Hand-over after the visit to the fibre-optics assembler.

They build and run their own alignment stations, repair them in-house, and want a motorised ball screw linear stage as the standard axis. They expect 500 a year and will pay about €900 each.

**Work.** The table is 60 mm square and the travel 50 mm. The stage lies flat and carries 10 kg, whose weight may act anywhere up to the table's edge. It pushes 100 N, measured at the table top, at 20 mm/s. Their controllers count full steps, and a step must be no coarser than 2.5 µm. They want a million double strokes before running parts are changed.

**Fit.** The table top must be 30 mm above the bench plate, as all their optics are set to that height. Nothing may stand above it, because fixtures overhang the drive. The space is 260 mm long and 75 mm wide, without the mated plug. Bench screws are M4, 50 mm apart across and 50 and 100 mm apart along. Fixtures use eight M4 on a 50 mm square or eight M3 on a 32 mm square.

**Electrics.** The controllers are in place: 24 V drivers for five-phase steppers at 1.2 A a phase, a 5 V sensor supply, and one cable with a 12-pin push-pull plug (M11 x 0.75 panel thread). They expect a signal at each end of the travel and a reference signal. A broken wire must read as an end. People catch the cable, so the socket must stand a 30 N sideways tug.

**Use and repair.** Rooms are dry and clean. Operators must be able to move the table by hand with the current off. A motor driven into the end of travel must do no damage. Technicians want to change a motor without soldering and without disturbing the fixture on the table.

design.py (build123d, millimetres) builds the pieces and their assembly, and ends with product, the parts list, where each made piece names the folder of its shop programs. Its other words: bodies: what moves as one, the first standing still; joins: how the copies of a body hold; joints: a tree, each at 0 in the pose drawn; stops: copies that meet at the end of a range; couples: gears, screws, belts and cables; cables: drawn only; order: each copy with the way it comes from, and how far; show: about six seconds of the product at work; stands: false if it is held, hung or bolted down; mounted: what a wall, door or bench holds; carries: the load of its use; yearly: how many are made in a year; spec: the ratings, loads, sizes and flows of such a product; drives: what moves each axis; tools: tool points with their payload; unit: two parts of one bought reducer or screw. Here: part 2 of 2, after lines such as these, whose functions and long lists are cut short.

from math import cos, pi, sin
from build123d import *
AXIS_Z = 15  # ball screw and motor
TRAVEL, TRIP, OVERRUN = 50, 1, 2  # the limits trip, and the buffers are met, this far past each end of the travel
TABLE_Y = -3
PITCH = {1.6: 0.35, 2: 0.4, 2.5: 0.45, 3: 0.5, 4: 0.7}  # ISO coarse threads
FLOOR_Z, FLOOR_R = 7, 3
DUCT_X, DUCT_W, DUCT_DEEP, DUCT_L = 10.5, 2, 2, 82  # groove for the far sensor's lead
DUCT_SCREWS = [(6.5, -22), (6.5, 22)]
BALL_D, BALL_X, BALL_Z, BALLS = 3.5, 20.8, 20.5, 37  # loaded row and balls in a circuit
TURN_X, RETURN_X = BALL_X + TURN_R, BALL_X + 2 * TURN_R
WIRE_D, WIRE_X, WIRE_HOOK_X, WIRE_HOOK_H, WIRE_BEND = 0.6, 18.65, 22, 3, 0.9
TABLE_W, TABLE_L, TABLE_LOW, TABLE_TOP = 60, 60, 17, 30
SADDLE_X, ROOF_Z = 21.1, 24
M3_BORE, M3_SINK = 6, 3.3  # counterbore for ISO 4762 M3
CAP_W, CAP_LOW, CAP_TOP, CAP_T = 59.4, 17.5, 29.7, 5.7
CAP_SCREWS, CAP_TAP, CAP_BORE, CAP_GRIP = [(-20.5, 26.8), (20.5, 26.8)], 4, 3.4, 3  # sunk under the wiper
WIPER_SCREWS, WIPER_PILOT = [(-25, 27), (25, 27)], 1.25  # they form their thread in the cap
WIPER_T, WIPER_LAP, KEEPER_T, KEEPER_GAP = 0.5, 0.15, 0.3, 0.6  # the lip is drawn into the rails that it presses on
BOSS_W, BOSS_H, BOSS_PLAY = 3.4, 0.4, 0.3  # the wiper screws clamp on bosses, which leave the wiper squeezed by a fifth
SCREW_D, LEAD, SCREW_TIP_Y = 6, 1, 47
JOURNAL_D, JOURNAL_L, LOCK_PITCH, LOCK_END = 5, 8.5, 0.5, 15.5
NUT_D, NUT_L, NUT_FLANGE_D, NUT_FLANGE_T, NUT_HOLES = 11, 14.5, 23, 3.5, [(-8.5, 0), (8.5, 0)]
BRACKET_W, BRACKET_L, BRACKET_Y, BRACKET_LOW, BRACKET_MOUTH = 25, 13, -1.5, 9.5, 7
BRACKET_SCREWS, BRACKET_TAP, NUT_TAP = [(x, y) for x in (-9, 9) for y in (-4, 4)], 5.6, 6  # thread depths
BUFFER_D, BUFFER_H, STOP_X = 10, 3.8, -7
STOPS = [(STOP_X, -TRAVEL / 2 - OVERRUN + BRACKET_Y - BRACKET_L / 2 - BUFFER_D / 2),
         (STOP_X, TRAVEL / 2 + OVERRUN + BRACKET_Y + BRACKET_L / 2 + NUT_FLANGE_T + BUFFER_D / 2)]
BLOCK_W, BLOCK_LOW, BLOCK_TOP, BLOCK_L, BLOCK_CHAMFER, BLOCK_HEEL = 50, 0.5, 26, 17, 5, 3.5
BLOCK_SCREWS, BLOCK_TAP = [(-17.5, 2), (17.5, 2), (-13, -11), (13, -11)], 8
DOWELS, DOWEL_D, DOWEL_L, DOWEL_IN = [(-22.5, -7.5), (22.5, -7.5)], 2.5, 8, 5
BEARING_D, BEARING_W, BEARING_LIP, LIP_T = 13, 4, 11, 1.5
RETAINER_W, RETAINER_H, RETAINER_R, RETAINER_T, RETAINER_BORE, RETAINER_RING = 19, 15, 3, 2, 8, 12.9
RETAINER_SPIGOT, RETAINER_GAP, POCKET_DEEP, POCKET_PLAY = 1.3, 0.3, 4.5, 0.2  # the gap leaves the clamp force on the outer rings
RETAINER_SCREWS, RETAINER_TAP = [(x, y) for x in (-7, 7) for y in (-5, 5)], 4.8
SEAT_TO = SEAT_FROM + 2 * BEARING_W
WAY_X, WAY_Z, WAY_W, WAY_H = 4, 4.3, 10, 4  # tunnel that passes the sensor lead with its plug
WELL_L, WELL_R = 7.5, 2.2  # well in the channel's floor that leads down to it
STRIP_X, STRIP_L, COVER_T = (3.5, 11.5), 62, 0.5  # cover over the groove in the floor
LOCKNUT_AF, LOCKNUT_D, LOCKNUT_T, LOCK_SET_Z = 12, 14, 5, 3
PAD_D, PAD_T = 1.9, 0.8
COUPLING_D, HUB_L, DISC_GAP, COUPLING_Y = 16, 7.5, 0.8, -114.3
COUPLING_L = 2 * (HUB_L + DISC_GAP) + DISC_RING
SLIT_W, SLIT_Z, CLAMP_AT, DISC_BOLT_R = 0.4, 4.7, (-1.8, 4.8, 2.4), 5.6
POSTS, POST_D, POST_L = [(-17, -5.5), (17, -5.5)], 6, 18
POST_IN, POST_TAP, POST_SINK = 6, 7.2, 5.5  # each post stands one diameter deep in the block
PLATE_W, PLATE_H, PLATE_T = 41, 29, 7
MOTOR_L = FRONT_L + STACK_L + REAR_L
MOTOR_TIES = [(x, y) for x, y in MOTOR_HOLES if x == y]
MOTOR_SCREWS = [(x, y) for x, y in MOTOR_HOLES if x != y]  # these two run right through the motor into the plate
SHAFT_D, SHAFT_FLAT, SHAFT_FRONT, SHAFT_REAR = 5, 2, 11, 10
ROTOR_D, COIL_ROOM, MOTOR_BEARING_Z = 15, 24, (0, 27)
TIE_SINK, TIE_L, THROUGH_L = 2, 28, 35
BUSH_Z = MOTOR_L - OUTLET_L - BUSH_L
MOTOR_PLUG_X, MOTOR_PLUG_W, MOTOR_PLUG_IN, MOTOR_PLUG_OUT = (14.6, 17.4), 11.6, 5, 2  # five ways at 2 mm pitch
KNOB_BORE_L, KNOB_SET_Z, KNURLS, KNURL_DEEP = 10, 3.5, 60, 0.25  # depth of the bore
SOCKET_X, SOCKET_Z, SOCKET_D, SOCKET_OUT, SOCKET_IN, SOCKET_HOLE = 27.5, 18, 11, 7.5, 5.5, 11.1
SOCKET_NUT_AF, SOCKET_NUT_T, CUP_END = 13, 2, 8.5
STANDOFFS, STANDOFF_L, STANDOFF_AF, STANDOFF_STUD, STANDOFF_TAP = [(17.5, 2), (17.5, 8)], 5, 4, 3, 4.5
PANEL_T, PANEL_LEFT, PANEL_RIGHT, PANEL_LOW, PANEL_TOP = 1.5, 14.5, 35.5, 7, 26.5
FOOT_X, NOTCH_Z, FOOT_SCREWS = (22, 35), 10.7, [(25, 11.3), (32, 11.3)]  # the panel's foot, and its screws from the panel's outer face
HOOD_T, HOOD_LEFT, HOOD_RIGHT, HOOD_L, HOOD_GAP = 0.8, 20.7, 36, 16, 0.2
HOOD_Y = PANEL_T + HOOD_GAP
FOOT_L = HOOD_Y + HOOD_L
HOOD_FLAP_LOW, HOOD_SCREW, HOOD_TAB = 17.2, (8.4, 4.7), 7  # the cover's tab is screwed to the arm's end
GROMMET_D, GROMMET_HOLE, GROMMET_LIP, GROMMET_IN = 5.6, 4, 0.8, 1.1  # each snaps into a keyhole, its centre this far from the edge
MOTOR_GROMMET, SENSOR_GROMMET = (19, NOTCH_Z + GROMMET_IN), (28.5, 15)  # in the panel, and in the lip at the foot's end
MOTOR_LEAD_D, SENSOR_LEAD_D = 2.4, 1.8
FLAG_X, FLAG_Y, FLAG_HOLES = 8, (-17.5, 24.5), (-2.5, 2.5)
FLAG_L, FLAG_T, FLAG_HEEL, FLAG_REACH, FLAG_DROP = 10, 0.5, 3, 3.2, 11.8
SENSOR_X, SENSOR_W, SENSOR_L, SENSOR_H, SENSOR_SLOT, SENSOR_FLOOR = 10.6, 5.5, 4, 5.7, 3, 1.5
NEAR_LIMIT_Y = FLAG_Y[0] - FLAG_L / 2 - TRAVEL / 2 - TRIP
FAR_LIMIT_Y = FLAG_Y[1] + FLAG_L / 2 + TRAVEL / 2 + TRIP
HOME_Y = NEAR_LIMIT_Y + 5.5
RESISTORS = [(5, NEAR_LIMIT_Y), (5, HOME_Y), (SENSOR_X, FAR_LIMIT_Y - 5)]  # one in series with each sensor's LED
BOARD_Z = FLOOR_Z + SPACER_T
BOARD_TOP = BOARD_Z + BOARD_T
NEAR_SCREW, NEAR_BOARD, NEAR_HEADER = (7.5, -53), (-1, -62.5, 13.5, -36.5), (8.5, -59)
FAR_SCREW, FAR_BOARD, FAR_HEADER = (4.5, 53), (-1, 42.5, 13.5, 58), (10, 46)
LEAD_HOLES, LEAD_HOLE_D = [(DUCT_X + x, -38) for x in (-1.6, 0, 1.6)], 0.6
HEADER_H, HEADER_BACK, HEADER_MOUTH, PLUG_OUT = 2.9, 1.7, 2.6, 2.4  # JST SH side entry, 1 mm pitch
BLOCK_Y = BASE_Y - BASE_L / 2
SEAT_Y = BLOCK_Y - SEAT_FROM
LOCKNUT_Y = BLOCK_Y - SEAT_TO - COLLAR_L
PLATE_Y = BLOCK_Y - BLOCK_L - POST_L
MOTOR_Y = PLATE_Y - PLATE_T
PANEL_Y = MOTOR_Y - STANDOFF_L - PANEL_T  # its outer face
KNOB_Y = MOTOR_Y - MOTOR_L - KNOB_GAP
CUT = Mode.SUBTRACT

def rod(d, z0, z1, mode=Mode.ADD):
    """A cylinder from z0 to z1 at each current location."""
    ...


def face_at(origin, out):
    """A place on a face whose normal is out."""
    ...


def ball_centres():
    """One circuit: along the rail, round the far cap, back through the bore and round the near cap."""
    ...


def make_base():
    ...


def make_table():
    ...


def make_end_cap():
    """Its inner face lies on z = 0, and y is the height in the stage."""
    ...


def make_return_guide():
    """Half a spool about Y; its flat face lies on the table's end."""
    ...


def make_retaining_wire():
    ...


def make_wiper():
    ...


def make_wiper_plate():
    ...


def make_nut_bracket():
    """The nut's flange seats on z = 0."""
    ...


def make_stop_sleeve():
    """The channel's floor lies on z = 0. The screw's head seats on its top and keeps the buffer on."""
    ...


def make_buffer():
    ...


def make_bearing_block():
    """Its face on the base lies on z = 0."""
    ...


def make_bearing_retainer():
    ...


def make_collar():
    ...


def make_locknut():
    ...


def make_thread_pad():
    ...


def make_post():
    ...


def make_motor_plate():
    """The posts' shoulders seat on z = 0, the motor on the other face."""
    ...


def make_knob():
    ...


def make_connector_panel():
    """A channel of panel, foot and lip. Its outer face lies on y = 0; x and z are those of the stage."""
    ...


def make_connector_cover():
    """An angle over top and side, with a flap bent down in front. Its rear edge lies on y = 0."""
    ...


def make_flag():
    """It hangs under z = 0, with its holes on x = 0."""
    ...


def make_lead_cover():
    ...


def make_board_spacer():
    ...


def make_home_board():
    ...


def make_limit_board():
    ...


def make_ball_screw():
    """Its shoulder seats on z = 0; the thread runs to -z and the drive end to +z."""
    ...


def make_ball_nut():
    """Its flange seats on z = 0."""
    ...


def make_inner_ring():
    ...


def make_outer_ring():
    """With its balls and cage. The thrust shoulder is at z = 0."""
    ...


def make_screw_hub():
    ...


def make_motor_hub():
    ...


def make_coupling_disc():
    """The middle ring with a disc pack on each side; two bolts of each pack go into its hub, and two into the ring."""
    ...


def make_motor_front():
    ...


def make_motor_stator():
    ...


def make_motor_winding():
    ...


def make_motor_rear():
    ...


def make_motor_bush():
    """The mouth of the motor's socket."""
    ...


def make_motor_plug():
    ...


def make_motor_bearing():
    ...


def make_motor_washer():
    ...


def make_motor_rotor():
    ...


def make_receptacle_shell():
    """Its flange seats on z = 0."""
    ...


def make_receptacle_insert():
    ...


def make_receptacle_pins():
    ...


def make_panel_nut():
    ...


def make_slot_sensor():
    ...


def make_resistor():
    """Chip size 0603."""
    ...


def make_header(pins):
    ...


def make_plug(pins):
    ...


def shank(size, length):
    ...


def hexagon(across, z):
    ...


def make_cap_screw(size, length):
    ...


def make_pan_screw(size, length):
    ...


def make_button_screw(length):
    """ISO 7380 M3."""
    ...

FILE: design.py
def make_set_screw(size, length):
    with BuildPart() as screw:
        shank(size, length)
        extrude(hexagon(size / 2, 0), amount=-0.4 * length, mode=CUT)
    return screw.part


def make_standoff():
    with BuildPart() as standoff:
        shank(2, STANDOFF_STUD)
        extrude(hexagon(STANDOFF_AF, 0), amount=STANDOFF_L)
        rod(2, 1.5, STANDOFF_L, CUT)
    return standoff.part


def make_grommet(bore):
    """The sheet lies in its groove, from z = 0 up. It closes on its lead."""
    with BuildPart() as grommet:
        rod(GROMMET_D, -GROMMET_LIP, PANEL_T + GROMMET_LIP)
        fillet(grommet.edges().filter_by(GeomType.CIRCLE), GROMMET_LIP / 2)
        with BuildSketch():
            Circle(GROMMET_D)
            Circle(GROMMET_HOLE / 2, mode=CUT)
        extrude(amount=PANEL_T, mode=CUT)
        Hole(bore / 2)
        fillet(grommet.edges(Select.LAST).filter_by(GeomType.CIRCLE), GROMMET_LIP)
    return grommet.part


def make_dowel():
    with BuildPart() as dowel:
        rod(DOWEL_D, 0, DOWEL_L)
        chamfer(dowel.edges().filter_by(GeomType.CIRCLE), 0.2)
    return dowel.part


def make_ball():
    with BuildPart() as ball:
        Sphere(BALL_D / 2)
    return ball.part


# ---------------------------------------------------------------- assembly

def on_axis(y, x=0, z=AXIS_Z):
    """A place whose Z points along the stage toward the knob."""
    return Location((x, y, z), (90, 0, 0))


if __name__ == "__main__":
    flip, half_turn = Rot(0, 180, 0), Rot(0, 0, 180)
    radial = Rot(-90, 0, 0)
    carriage = Pos(0, TABLE_Y, 0)
    sides = [carriage, carriage * half_turn]
    cap_faces = [side * on_axis(-TABLE_L / 2, z=0) for side in sides]
    bracket_at = on_axis(TABLE_Y + BRACKET_Y + BRACKET_L / 2)
    block_at, plate_at, motor_at = on_axis(BLOCK_Y), on_axis(PLATE_Y), on_axis(MOTOR_Y)
    retainer_at = block_at * Pos(0, 0, POCKET_DEEP - RETAINER_GAP - RETAINER_T)
    bearings_at = [on_axis(SEAT_Y - BEARING_W), on_axis(SEAT_Y - BEARING_W) * flip]  # back to back
    locknut_at = on_axis(LOCKNUT_Y) * half_turn
    knob_at = on_axis(KNOB_Y) * half_turn
    hubs_at = [on_axis(COUPLING_Y), on_axis(COUPLING_Y - COUPLING_L) * flip]
    socket_at = on_axis(PANEL_Y, SOCKET_X, SOCKET_Z)
    ball, cap, guide, wire = make_ball(), make_end_cap(), make_return_guide(), make_retaining_wire()
    wiper, keeper, flag, post = make_wiper(), make_wiper_plate(), make_flag(), make_post()
    inner, outer, spacer, sensor = make_inner_ring(), make_outer_ring(), make_board_spacer(), make_slot_sensor()
    assembly = Compound(children=[
        Location() * make_base(),  # Base-1
        carriage * make_table(),  # Table-1
        *[side * Pos(p) * ball for side in sides for p in ball_centres()],  # Ball
        *[at * cap for at in cap_faces],  # End cap
        *[at * Pos(x, BALL_Z) * guide for at in cap_faces for x in (-TURN_X, TURN_X)],  # Return guide
        *[side * Pos(WIRE_X, 0, BALL_Z) * wire for side in sides],  # Retaining wire
        *[at * Pos(0, 0, CAP_T) * wiper for at in cap_faces],  # Wiper
        *[at * Pos(0, 0, CAP_T + BOSS_H) * keeper for at in cap_faces],  # Wiper plate
        *[at * Pos(x, y, CAP_GRIP) * make_cap_screw(1.6, 6) for at in cap_faces for x, y in CAP_SCREWS],  # End cap screw
        *[at * Pos(x, y, CAP_T + BOSS_H + KEEPER_T) * make_pan_screw(1.6, 5) for at in cap_faces for x, y in WIPER_SCREWS],  # Wiper screw
        *[carriage * Pos(FLAG_X, y, ROOF_Z) * flag for y in FLAG_Y],  # Flag
        *[carriage * Pos(FLAG_X, y + step, ROOF_Z - FLAG_T) * flip * make_cap_screw(2, 4) for y in FLAG_Y for step in FLAG_HOLES],  # Flag screw
        bracket_at * make_nut_bracket(),  # Nut bracket-1
        *[carriage * Pos(x, BRACKET_Y + y, TABLE_TOP - M3_SINK) * make_cap_screw(3, 6) for x, y in BRACKET_SCREWS],  # Bracket screw
        bracket_at * make_ball_nut(),  # Ball nut-1
        *[bracket_at * Pos(x, y, -NUT_FLANGE_T) * flip * make_cap_screw(2.5, 8) for x, y in NUT_HOLES],  # Flange screw
        on_axis(SEAT_Y) * make_ball_screw(),  # Ball screw-1
        *[Pos(x, y, FLOOR_Z) * make_stop_sleeve() for x, y in STOPS],  # Stop sleeve
        *[Pos(x, y, FLOOR_Z) * make_buffer() for x, y in STOPS],  # Buffer
        *[Pos(x, y, FLOOR_Z + BUFFER_H) * make_button_screw(8) for x, y in STOPS],  # Stop screw
        block_at * make_bearing_block(),  # Bearing block-1
        *[block_at * Pos(x, y, -DOWEL_IN) * make_dowel() for x, y in DOWELS],  # Dowel
        *[block_at * Pos(x, y, BLOCK_L - M3_SINK) * make_cap_screw(3, 20) for x, y in BLOCK_SCREWS],  # Block screw
        *[at * outer for at in bearings_at],  # Bearing outer ring
        *[at * inner for at in bearings_at],  # Bearing inner ring
        retainer_at * make_bearing_retainer(),  # Bearing retainer-1
        *[retainer_at * Pos(x, y) * flip * make_cap_screw(2, 6) for x, y in RETAINER_SCREWS],  # Retainer screw
        block_at * Pos(0, 0, SEAT_TO) * make_collar(),  # Collar-1
        locknut_at * make_locknut(),  # Locknut-1
        locknut_at * Pos(0, JOURNAL_D / 2, LOCK_SET_Z) * radial * make_thread_pad(),  # Thread pad-1
        locknut_at * Pos(0, JOURNAL_D / 2 + PAD_T + 2.5, LOCK_SET_Z) * radial * make_set_screw(2.5, 2.5),  # Locknut set screw-1
        hubs_at[0] * make_screw_hub(),  # Coupling screw hub-1
        hubs_at[1] * make_motor_hub(),  # Coupling motor hub-1
        on_axis(COUPLING_Y - COUPLING_L / 2) * make_coupling_disc(),  # Coupling disc-1
        *[at * face_at(CLAMP_AT, (-1, 0, 0)) * make_cap_screw(2, 6) for at in hubs_at],  # Clamp screw
        *[block_at * Pos(x, y, BLOCK_L) * post for x, y in POSTS],  # Post
        *[block_at * Pos(x, y, POST_SINK) * flip * make_cap_screw(3, 10) for x, y in POSTS],  # Post screw
        plate_at * make_motor_plate(),  # Motor plate-1
        *[plate_at * Pos(x, y, PLATE_T - M3_SINK) * make_cap_screw(3, 8) for x, y in POSTS],  # Plate screw
        *[motor_at * Pos(x, y, MOTOR_L - TIE_SINK) * make_pan_screw(2.5, THROUGH_L) for x, y in MOTOR_SCREWS],  # Motor screw
        motor_at * make_motor_front(),  # Motor front bell-1
        motor_at * make_motor_stator(),  # Motor stator-1
        motor_at * make_motor_winding(),  # Motor winding-1
        motor_at * make_motor_rear(),  # Motor rear bell-1
        motor_at * make_motor_bush(),  # Motor lead bush-1
        motor_at * make_motor_plug(),  # Motor plug-1
        motor_at * half_turn * make_motor_rotor(),  # Motor rotor-1
        *[motor_at * Pos(0, 0, z) * make_motor_bearing() for z in MOTOR_BEARING_Z],  # Motor bearing
        motor_at * Pos(0, 0, MOTOR_BEARING_Z[1] + BEARING_W) * make_motor_washer(),  # Motor preload washer-1
        *[motor_at * Pos(x, y, MOTOR_L - TIE_SINK) * make_pan_screw(2.5, TIE_L) for x, y in MOTOR_TIES],  # Motor tie screw
        knob_at * make_knob(),  # Knob-1
        knob_at * Pos(0, SHAFT_FLAT + 4, KNOB_SET_Z) * radial * make_set_screw(3, 4),  # Knob set screw-1
        *[motor_at * Pos(x, y) * make_standoff() for x, y in STANDOFFS],  # Standoff
        Pos(0, PANEL_Y, 0) * make_connector_panel(),  # Connector panel-1
        *[Pos(x, PANEL_Y + y, PANEL_LOW + PANEL_T) * make_cap_screw(2.5, 6) for x, y in FOOT_SCREWS],  # Foot screw
        on_axis(PANEL_Y + PANEL_T, *MOTOR_GROMMET) * make_grommet(MOTOR_LEAD_D),  # Large grommet-1
        on_axis(PANEL_Y + FOOT_L, *SENSOR_GROMMET) * make_grommet(SENSOR_LEAD_D),  # Small grommet-1
        *[on_axis(PANEL_Y) * Pos(x, y) * make_pan_screw(2, 4) for x, y in STANDOFFS],  # Panel screw
        socket_at * make_receptacle_shell(),  # Receptacle shell-1
        socket_at * make_receptacle_insert(),  # Receptacle insert-1
        socket_at * make_receptacle_pins(),  # Receptacle pins-1
        socket_at * Pos(0, 0, -PANEL_T - SOCKET_NUT_T) * make_panel_nut(),  # Panel nut-1
        Pos(0, PANEL_Y + HOOD_Y, 0) * make_connector_cover(),  # Connector cover-1
        face_at((HOOD_RIGHT, PANEL_Y + HOOD_SCREW[0], HOOD_SCREW[1]), (1, 0, 0)) * make_pan_screw(2, 4),  # Connector cover screw-1
        Pos(0, 0, FLOOR_Z) * make_lead_cover(),  # Lead cover-1
        *[Pos(x, y, FLOOR_Z + COVER_T) * make_pan_screw(2, 3) for x, y in DUCT_SCREWS],  # Lead cover screw
        Pos(*NEAR_SCREW, FLOOR_Z) * spacer,  # Board spacer-1
        Pos(*FAR_SCREW, BOARD_Z) * flip * spacer,  # Board spacer-2
        Pos(0, 0, BOARD_Z) * make_home_board(),  # Home board-1
        Pos(0, 0, BOARD_Z) * make_limit_board(),  # Limit board-1
        *[Pos(x, y, BOARD_TOP) * make_cap_screw(2, 5) for x, y in (NEAR_SCREW, FAR_SCREW)],  # Board screw
        *[Pos(SENSOR_X, y, BOARD_TOP) * sensor for y in (NEAR_LIMIT_Y, HOME_Y, FAR_LIMIT_Y)],  # Slot sensor
        *[Pos(x, y, BOARD_TOP) * make_resistor() for x, y in RESISTORS],  # Resistor
        Pos(*NEAR_HEADER, BOARD_TOP) * make_header(6),  # Sensor header-1
        Pos(*NEAR_HEADER, BOARD_TOP) * make_plug(6),  # Sensor plug-1
        Pos(*FAR_HEADER, BOARD_TOP) * make_header(3),  # Limit header-1
        Pos(*FAR_HEADER, BOARD_TOP) * make_plug(3),  # Limit plug-1
    ])


def copies(name, count):
    return [f"{name}-{k + 1}" for k in range(count)]


def put(names, way, travel):
    return {"put": [names] if isinstance(names, str) else names, "from": way, "travel": travel}


def ball_places():
    """Each ball's name, x and y on the table."""
    places = [(side * x, side * y) for side in (1, -1) for x, y, _ in ball_centres()]
    return [(name, *place) for name, place in zip(copies("Ball", 2 * BALLS), places)]


def loaded(x):
    return abs(abs(x) - BALL_X) < 0.001


def load_balls(y0, y1, way, travel):
    """Steps that feed in the returning balls between y0 and y1 of the table, the deepest first."""
    return [put(name, way, travel) for name, x, y in sorted(ball_places(), key=lambda ball: ball[2] * way[1]) if y0 <= y <= y1 and not loaded(x)]


def load_row(side, wire):
    """Steps that lay one loaded row in its raceway and close it with its wire."""
    row = [name for name, x, _ in ball_places() if loaded(x) and x * side > 0]
    return [{"put": [name], "path": [[-6 * side, 0, 0], [0, 0, -15]]} for name in (*row, wire)]


def made(folder, material, finish, **more):
    return {"folder": folder, "material": material, "finish": finish, **more}


def bought(name, material, finish, grams, *threads):
    return {"bought": name, "material": material, "finish": finish, "grams": grams, **({"threads": threads} if threads else {})}


def standard(name, finish="stainless steel"):
    return {"bought": name, "finish": finish}


def thread(male, d, pitch, start, end):
    return {"male": male, "d": d, "pitch": pitch, "from": start, "to": end}


ABOVE, BELOW, FAR, REAR, LEFT, RIGHT = [0, 0, 1], [0, 0, -1], [0, 1, 0], [0, -1, 0], [-1, 0, 0], [1, 0, 0]
MOTOR = "five-phase stepper motor 28 x 32, high-torque type with socket and two through holes, double shaft 5 with the front end cut to 11, 0.72 degrees, 1.2 A, 0.052 N m"
BALL_SCREW = "ground ball screw and nut 6 x 1, C5, preloaded, thread 140 long, 0.55 kN dynamic"
BEARING = "angular contact ball bearing 719/5, 5 x 13 x 4, matched back to back"
COUPLING = "double disc coupling 16 x 18.6, clamp hubs bored 4 and 5, 0.6 N m, 0.05 parallel offset"
RECEPTACLE = "circular push-pull connector HR10A-10R-12P, panel receptacle, 12 pins, 2 A"
MOTOR_PARTS = ["Motor front bell-1", "Motor stator-1", "Motor winding-1", "Motor rear bell-1", "Motor lead bush-1", "Motor rotor-1",
               "Motor preload washer-1", *copies("Motor bearing", 2), *copies("Motor tie screw", 2)]
CLAMP_THREAD = thread(False, 2, PITCH[2], [SLIT_W / 2, *CLAMP_AT[1:]], [5.5, *CLAMP_AT[1:]])
TABLE_END = TABLE_L / 2 + 0.01
LOW, HIGH = -TRAVEL / 2 - OVERRUN - TABLE_Y, TRAVEL / 2 + OVERRUN - TABLE_Y
PLUG_Z, DUCT_Z = BOARD_TOP + 1.5, FLOOR_Z - DUCT_DEEP / 2

product = {
    "name": "Motorised ball screw linear stage, 60 mm table, 50 mm travel",
    "yearly": 500,
    "pieces": {
        "Base": made("base", "bearing steel 100Cr6", "nickel"),
        "Table": made("table", "bearing steel 100Cr6", "nickel"),
        "End cap": made("end_cap", "acetal (POM)", "black plastic"),
        "Return guide": made("return_guide", "acetal (POM)", "black plastic"),
        "Retaining wire": made("retaining_wire", "stainless steel 304", "stainless steel", flexible=True),
        "Wiper": made("wiper", "rubber NBR", "black rubber"),
        "Wiper plate": made("wiper_plate", "spring steel", "blackened steel"),
        "Flag": made("flag", "stainless steel 304", "stainless steel"),
        "Nut bracket": made("nut_bracket", "stainless steel 303", "stainless steel"),
        "Stop sleeve": made("stop_sleeve", "stainless steel 303", "stainless steel"),
        "Buffer": made("buffer", "TPU", "black rubber"),  # 95 Shore A
        "Bearing block": made("bearing_block", "aluminium 6061-T6", "white anodised"),
        "Bearing retainer": made("bearing_retainer", "stainless steel 303", "stainless steel"),
        "Collar": made("collar", "stainless steel 303", "stainless steel"),
        "Locknut": made("locknut", "stainless steel 303", "stainless steel"),
        "Thread pad": made("thread_pad", "brass C360", "brass"),
        "Post": made("post", "stainless steel 303", "stainless steel"),
        "Motor plate": made("motor_plate", "aluminium 6061-T6", "anodised aluminium"),
        "Knob": made("knob", "aluminium 6061-T6", "black anodised"),
        "Connector panel": made("connector_panel", "stainless steel 304", "stainless steel"),
        "Connector cover": made("connector_cover", "stainless steel 304", "stainless steel"),
        "Lead cover": made("lead_cover", "stainless steel 304", "stainless steel"),
        "Board spacer": made("board_spacer", "acetal (POM)", "black plastic"),
        "Home board": made("home_board", "FR4", "black plastic"),
        "Limit board": made("limit_board", "FR4", "black plastic"),
        "Ball": bought(f"steel ball {BALL_D}, ISO 3290 grade G10, in gauges of 0.001, one gauge to a stage", "bearing steel", "chrome", 0.176),
        "Ball screw": bought(BALL_SCREW, "bearing steel", "bright steel", 31, thread(True, JOURNAL_D, LOCK_PITCH, [0, 0, JOURNAL_L], [0, 0, LOCK_END])),
        "Ball nut": bought(BALL_SCREW, "bearing steel", "grey steel", 11),
        "Bearing outer ring": bought(BEARING, "bearing steel", "ground steel", 1.7),
        "Bearing inner ring": bought(BEARING, "bearing steel", "ground steel", 0.7),
        "Coupling screw hub": bought(COUPLING, "aluminium", "aluminium", 3.4, CLAMP_THREAD),
        "Coupling motor hub": bought(COUPLING, "aluminium", "aluminium", 3.2, CLAMP_THREAD),
        "Coupling disc": bought(COUPLING, "stainless spring steel", "stainless steel", 0.9),
        "Motor front bell": bought(MOTOR, "die-cast aluminium", "aluminium", 10),
        "Motor stator": bought(MOTOR, "laminated steel", "black paint", 45),
        "Motor winding": bought(MOTOR, "copper", "copper", 10),
        "Motor rear bell": bought(MOTOR, "die-cast aluminium", "aluminium", 10),
        "Motor lead bush": bought(MOTOR, "nylon", "white plastic", 0.3),
        "Motor rotor": bought(MOTOR, "steel", "ground steel", 26),
        "Motor bearing": bought(MOTOR, "bearing steel", "ground steel", 2.3),
        "Motor preload washer": bought(MOTOR, "spring steel", "blackened steel", 0.1),
        "Motor tie screw": bought(MOTOR, "steel", "zinc steel", 1),
        "Receptacle shell": bought(RECEPTACLE, "brass, nickel plated", "nickel", 4, thread(True, SOCKET_D, 0.75, [0, 0, 0], [0, 0, -SOCKET_IN])),
        "Receptacle insert": bought(RECEPTACLE, "PPS", "black plastic", 0.7),
        "Receptacle pins": bought(RECEPTACLE, "brass, silver plated", "silver", 0.6),
        "Panel nut": bought("thin panel nut M11x0.75, hexagon 13, 2 thick, brass", "brass", "nickel", 0.9, thread(False, SOCKET_D, 0.75, [0, 0, 0], [0, 0, SOCKET_NUT_T])),
        "Standoff": bought("male-female hexagon standoff M2 x 5 + 3, 4 across flats, brass", "brass", "nickel", 0.58,
                           thread(True, 2, PITCH[2], [0, 0, 0], [0, 0, -STANDOFF_STUD]), thread(False, 2, PITCH[2], [0, 0, STANDOFF_L], [0, 0, 1.5])),
        "Large grommet": bought(f"split rubber grommet for a 4 mm hole, 1.5 mm panel, grips {MOTOR_LEAD_D}", "rubber", "black rubber", 0.05),
        "Small grommet": bought(f"split rubber grommet for a 4 mm hole, 1.5 mm panel, grips {SENSOR_LEAD_D}", "rubber", "black rubber", 0.06),
        "Motor plug": bought("keyed crimp plug, 2 mm pitch, 5 pins, 2 A", "nylon", "white plastic", 0.3),
        "Slot sensor": bought("slot photo-interrupter, surface mount, 5.5 x 4 x 5.7, gap 3, phototransistor output, 20 mA", "plastic", "black plastic", 0.2),
        "Resistor": bought("chip resistor 0603, 330 ohm, 0.1 W", "alumina", "black plastic", 0.002),
        "Sensor header": bought("JST SH header SM06B-SRSS-TB, 6 pins, 1 A", "nylon", "black plastic", 0.15),
        "Sensor plug": bought("JST SH keyed plug SHR-06V, 6 pins, 1 A", "nylon", "black plastic", 0.1),
        "Limit header": bought("JST SH header SM03B-SRSS-TB, 3 pins, 1 A", "nylon", "black plastic", 0.1),
        "Limit plug": bought("JST SH keyed plug SHR-03V, 3 pins, 1 A", "nylon", "black plastic", 0.06),
        "Dowel": bought("hardened dowel pin 2.5 m6 x 8, steel, ISO 8734", "hardened steel, 60 HRC", "ground steel", 0.3),
        "End cap screw": standard("ISO4762 M1.6x6"),
        "Wiper screw": standard("TAPPING 1.6x5"),
        "Flag screw": standard("ISO4762 M2x4"),
        "Bracket screw": standard("ISO4762 M3x6"),
        "Flange screw": standard("ISO4762 M2.5x8"),
        "Stop screw": standard("ISO7380 M3x8", "blackened steel"),  # class 10.9
        "Block screw": standard("ISO4762 M3x20"),
        "Retainer screw": standard("ISO4762 M2x6"),
        "Locknut set screw": standard("ISO4026 M2.5x2.5"),
        "Clamp screw": standard("ISO4762 M2x6"),
        "Post screw": standard("ISO4762 M3x10"),
        "Plate screw": standard("ISO4762 M3x8"),
        "Motor screw": bought(f"cross-recessed pan head screw M2.5 x {THROUGH_L}, JIS B 1111, head 4.5", "steel", "zinc steel", 1.4,
                              thread(True, 2.5, PITCH[2.5], [0, 0, 0], [0, 0, -THROUGH_L])),
        "Foot screw": standard("ISO4762 M2.5x6"),
        "Knob set screw": standard("ISO4026 M3x4"),
        "Panel screw": standard("ISO7045 M2x4"),
        "Connector cover screw": standard("ISO7045 M2x4"),
        "Lead cover screw": standard("ISO7045 M2x3"),
        "Board screw": standard("ISO4762 M2x5"),
    },
    "bodies": {
        "frame": ["Base-1"],
        "table": ["Table-1", "Nut bracket-1", "Ball nut-1", *copies("Ball", 2 * BALLS), *copies("End cap", 2), *copies("Return guide", 4),
                  *copies("Retaining wire", 2), *copies("Wiper", 2), *copies("Wiper plate", 2), *copies("End cap screw", 4), *copies("Flag", 2),
                  *copies("Wiper screw", 4), *copies("Flag screw", 4), *copies("Bracket screw", 4), *copies("Flange screw", 2)],
        "spindle": ["Ball screw-1", *copies("Bearing inner ring", 2), "Collar-1", "Locknut-1", "Thread pad-1", "Locknut set screw-1", "Coupling screw hub-1",
                    "Coupling motor hub-1", "Coupling disc-1", *copies("Clamp screw", 2), "Motor rotor-1", "Knob-1", "Knob set screw-1"],
    },
    "joins": [
        ["Dowel-1", "Base-1", "press"], ["Dowel-2", "Base-1", "press"],
        ["Coupling screw hub-1", "Ball screw-1", "clamp"], ["Coupling motor hub-1", "Motor rotor-1", "clamp"],
        ["Slot sensor-1", "Home board-1", "solder"], ["Slot sensor-2", "Home board-1", "solder"], ["Slot sensor-3", "Limit board-1", "solder"],
        ["Resistor-1", "Home board-1", "solder"], ["Resistor-2", "Home board-1", "solder"], ["Resistor-3", "Limit board-1", "solder"],
        ["Sensor header-1", "Home board-1", "solder"], ["Limit header-1", "Limit board-1", "solder"],
        # Friction locks that pull apart by hand
        ["Sensor plug-1", "Sensor header-1", "press"], ["Limit plug-1", "Limit header-1", "press"], ["Motor plug-1", "Motor lead bush-1", "press"],
    ],
    "joints": [
        {"name": "travel", "type": "slide", "on": "frame", "moves": "table", "at": [0, TABLE_Y, BALL_Z], "axis": FAR, "range": [LOW, HIGH]},
        {"name": "screw", "type": "hinge", "on": "frame", "moves": "spindle", "at": [0, SEAT_Y - BEARING_W, AXIS_Z], "axis": FAR},
    ],
    "stops": [{"joint": "travel", "at": LOW, "between": ["Nut bracket-1", "Buffer-1"]},
              {"joint": "travel", "at": HIGH, "between": ["Nut bracket-1", "Buffer-2"]}],
    "couples": [{"follows": "screw", "drive": "travel", "ratio": -360 / LEAD, "between": ["Ball screw-1", "Ball nut-1"], "unit": True}],
    # On a 1 mm lead at 90%, 0.001 N m is 5.65 N, and a full step is 2 micrometres. Drag is 0.006 N m run in and 0.010 at most.
    # 100 N takes 0.018 N m and bringing 10 kg to speed in 0.1 s takes 0.002: with the most drag 0.030, against 0.045 assumed at 1,200 rpm, a factor of 1.5.
    # The peak is at creep speed, where the motor pulls out at 0.052 N m; at full speed 170 N are left after drag and inertia.
    # In the guide, preload and 10 kg together press a ball with 9 N (2,000 MPa), or with 22 N (2,650 MPa) if the load stands at the table's edge.
    # The 4,200 MPa that dent a raceway take 1.7 kN, or 16 N m of pitch; 5 N m are allowed.
    # There is no brake, so an upright load needs the current on. The gap between table and block has no guard, but always leaves 25 for a finger.
    "drives": [{"joint": "travel", "by": ["Motor stator-1", "Motor rotor-1"], "rated": 100, "peak": 260, "speed": 20, "brake": False}],
    "tools": [{"on": "Table-1", "at": [0, TABLE_Y, TABLE_TOP], "payload_kg": 10}],
    "carries": [{"on": ["Table-1"], "newtons": 98}],

    # Rails, both from the controller, which stands apart and whose stop button cuts the driver's supply:
    #   motor   24 V five-phase chopper driver set to 1.2 A; receptacle pins 1 to 5 (2 A each); five AWG 26 leads in a sleeve to the motor plug (2 A)
    #   sensors 5 V, 35 mA; pins 10 (+5 V) and 11 (0 V); six AWG 32 cores to the home board, three from there to the limit board
    # Inputs of the controller, open collector, 30 V and 10 mA at most, conducting while the beam is clear:
    #   far limit pin 6, near limit pin 7, home pin 8. Pin 9 is spare; pin 12 earths the frame at the home board's screw.
    "cables": [
        {"d": MOTOR_LEAD_D, "finish": "black rubber", "through": [
            ["frame", [sum(MOTOR_PLUG_X) / 2, MOTOR_Y - BUSH_Z + MOTOR_PLUG_OUT, AXIS_Z], FAR],
            ["frame", [MOTOR_GROMMET[0], PANEL_Y - GROMMET_LIP, MOTOR_GROMMET[1]], FAR],
            ["frame", [MOTOR_GROMMET[0], PANEL_Y + PANEL_T / 2, MOTOR_GROMMET[1]], [0.1, 1, 0]],
            ["frame", [21.4, MOTOR_Y - 0.8, 12.7], [0.68, 0.64, 0.35]],
            ["frame", [24.9, PANEL_Y + CUP_END - 0.4, 15.4], [0.7, 0.3, 0.65]]]},
        {"d": SENSOR_LEAD_D, "finish": "black rubber", "through": [
            ["frame", [NEAR_HEADER[0], NEAR_HEADER[1] - HEADER_MOUTH - PLUG_OUT, PLUG_Z], [-0.1, -1, -0.2]],
            ["frame", [NEAR_HEADER[0] - 0.5, BLOCK_Y + WELL_L + 2, FLOOR_Z + 1.5], REAR],
            ["frame", [WAY_X + 3.4, BLOCK_Y + 0.8, FLOOR_Z], [-0.3, -1, -1]],
            ["frame", [WAY_X + 2.5, BLOCK_Y - 5.5, WAY_Z], REAR],
            ["frame", [WAY_X + 3, BLOCK_Y - BLOCK_L, WAY_Z], [0.35, -1, 0]],
            ["frame", [13, BLOCK_Y - BLOCK_L - 4.5, WAY_Z], [1, -0.1, 0]],
            ["frame", [21.5, BLOCK_Y - BLOCK_L - 4.8, WAY_Z + 0.7], [1, 0, 0.25]],
            ["frame", [27.3, BLOCK_Y - BLOCK_L - 6.5, 11.3], [0.35, -0.45, 0.82]],
            ["frame", [SENSOR_GROMMET[0], PANEL_Y + FOOT_L + GROMMET_LIP, SENSOR_GROMMET[1]], REAR],
            ["frame", [SENSOR_GROMMET[0], PANEL_Y + CUP_END, SENSOR_GROMMET[1]], REAR]]},
        {"d": 1.2, "finish": "black rubber", "through": [
            ["frame", [FAR_HEADER[0], FAR_HEADER[1] - HEADER_MOUTH - PLUG_OUT, PLUG_Z], [0, -1, -0.2]],
            ["frame", [DUCT_X, STRIP_L / 2, DUCT_Z], REAR],
            ["frame", [DUCT_X, -STRIP_L / 2 - 3, DUCT_Z], REAR],
            ["frame", [*LEAD_HOLES[1], BOARD_Z - 0.4], [0, -1, 0.6]]]},
    ],
    "order": [
        {"put": ["Base-1"]},
        put(copies("Dowel", 2), REAR, 12),
        put("Board spacer-1", ABOVE, 25),
        {"group": "home sensors", "steps": [{"put": ["Home board-1"]}, put(["Slot sensor-1", "Slot sensor-2", "Resistor-1", "Resistor-2", "Sensor header-1"], ABOVE, 10)]},
        put("@home sensors", ABOVE, 25), put("Board screw-1", ABOVE, 25),
        put("Lead cover-1", ABOVE, 25), put(copies("Lead cover screw", 2), ABOVE, 25),
        put("Buffer-1", ABOVE, 25), put("Stop sleeve-1", ABOVE, 25), put("Stop screw-1", ABOVE, 30),
        # Base and table are measured over gauge rollers, and the ball gauge is picked that gives the preload. Grease holds the balls in the turns.
        {"group": "near cap", "steps": [{"put": ["End cap-1"]}, *load_balls(-TABLE_L, -TABLE_END, FAR, 10), put(["Return guide-1", "Return guide-2"], FAR, 10)]},
        {"group": "far cap", "steps": [{"put": ["End cap-2"]}, *load_balls(TABLE_END, TABLE_L, REAR, 10), put(["Return guide-3", "Return guide-4"], REAR, 10)]},
        {"group": "screw and bracket", "steps": [{"put": ["Ball screw-1", "Ball nut-1"]}, put("Nut bracket-1", REAR, 133), put(copies("Flange screw", 2), FAR, 60)]},
        {"group": "carriage", "steps": [
            {"put": ["Table-1"]},
            put("@near cap", REAR, 15), put(["End cap screw-1", "End cap screw-2"], REAR, 15),
            *load_balls(-TABLE_END, TABLE_END, FAR, 70), put("@far cap", FAR, 15), put(["End cap screw-3", "End cap screw-4"], FAR, 15),
            # The table lies on one side and then on the other, so that each row rests in its raceway until its wire is in.
            *load_row(1, "Retaining wire-1"), *load_row(-1, "Retaining wire-2"),
            put("Wiper-1", REAR, 10), put("Wiper plate-1", REAR, 10), put(["Wiper screw-1", "Wiper screw-2"], REAR, 15),
            put("Wiper-2", FAR, 10), put("Wiper plate-2", FAR, 10), put(["Wiper screw-3", "Wiper screw-4"], FAR, 15),
            put(copies("Flag", 2), BELOW, 20), put(copies("Flag screw", 4), BELOW, 20),
            put("@screw and bracket", BELOW, 25), put(copies("Bracket screw", 4), ABOVE, 15)]},
        put("@carriage", FAR, 198),
        put("Buffer-2", ABOVE, 30), put("Stop sleeve-2", ABOVE, 30), put("Stop screw-2", ABOVE, 35),
        {"group": "screw support", "steps": [
            {"put": ["Bearing block-1"]},
            put(["Bearing outer ring-1", "Bearing inner ring-1"], FAR, 20), put(["Bearing outer ring-2", "Bearing inner ring-2"], FAR, 20),
            put("Bearing retainer-1", FAR, 15), put(copies("Retainer screw", 4), FAR, 15),
            put(copies("Post", 2), REAR, 10), put(copies("Post screw", 2), FAR, 25)]},
        put("@screw support", REAR, 40), put(copies("Block screw", 4), REAR, 45),
        put("Collar-1", REAR, 30), put("Locknut-1", REAR, 30), put("Thread pad-1", BELOW, 20), put("Locknut set screw-1", BELOW, 20),
        # With the table run to the motor end, the flange screws are now tightened through the open end of the channel.
        put("Board spacer-2", FAR, 30),
        {"group": "far sensor", "steps": [{"put": ["Limit board-1"]}, put(["Slot sensor-3", "Resistor-3", "Limit header-1"], ABOVE, 10), put("Limit plug-1", REAR, 10)]},
        put("@far sensor", FAR, 35), put("Board screw-2", ABOVE, 30),
        # A centring sleeve on the ball screw's end enters the pilot bore while the plate screws are tightened, and is then drawn off.
        put("Motor plate-1", REAR, 15), put(copies("Plate screw", 2), REAR, 15), put(copies("Standoff", 2), REAR, 12),
        # Both leads, each with its plug crimped on, are soldered to the receptacle and tested at the bench.
        {"group": "connector", "steps": [
            {"put": ["Connector panel-1"]},
            put(["Receptacle shell-1", "Receptacle insert-1", "Receptacle pins-1"], REAR, 15), {"put": ["Panel nut-1"], "path": [[0, 8, 0], [0, 0, 20]]},
            put("Large grommet-1", BELOW, 10), put("Small grommet-1", ABOVE, 15)]},
        put("@connector", REAR, 25), put(copies("Panel screw", 2), REAR, 20), put(copies("Foot screw", 2), ABOVE, 30),
        # The sensor plug goes through the block's tunnel, up the well, along the channel and into its header.
        {"put": ["Sensor plug-1"], "path": [[0, -27.5, 0], [WAY_X - NEAR_HEADER[0], 0, 0], [0, 0, WAY_Z - PLUG_Z], [0, -27, 0], [0, 0, -10]]},
        {"group": "motor", "steps": [
            {"put": MOTOR_PARTS}, put(["Coupling screw hub-1", "Coupling disc-1", "Coupling motor hub-1"], FAR, 15), put("Clamp screw-2", RIGHT, 20)]},
        # The motor's screws are tightened where its hub slides freely on the ball screw's end.
        put("@motor", REAR, 45), put(copies("Motor screw", 2), REAR, 40), put("Clamp screw-1", LEFT, 35),
        {"put": ["Motor plug-1"], "path": [[0, MOTOR_PLUG_IN + 1, 0], [25, 0, 0]]},
        put("Knob-1", REAR, 15), put("Knob set screw-1", BELOW, 20),
        put("Connector cover-1", RIGHT, 20), put("Connector cover screw-1", RIGHT, 12),
    ],
    "show": [{"move": {"travel": -TRAVEL / 2 - TABLE_Y}, "seconds": 1.5}, {"move": {"travel": TRAVEL / 2 - TABLE_Y}, "seconds": 3},
             {"move": {"travel": 0}, "seconds": 1.8}],
    "stands": False,
    "mounted": ["Base-1"],
    "spec": {
        "grams": 1340,
        "size": [67.6, 251.5, 30],
        "volts": 24,
        "work": [{"drive": "travel", "by": "motor", "out": "travel", "travel": TRAVEL, "newtons": 100, "rated": 170}],
        "loads": [{"on": "Table-1", "newtons": 98, "way": BELOW, "at": [0, TABLE_Y + TABLE_L / 2, TABLE_TOP]},  # the payload over the table's edge
                  {"on": "Receptacle shell-1", "newtons": 30, "way": RIGHT, "at": [SOCKET_X, PANEL_Y - 45, SOCKET_Z]}],  # a tug on the mated plug's tail
    },
}
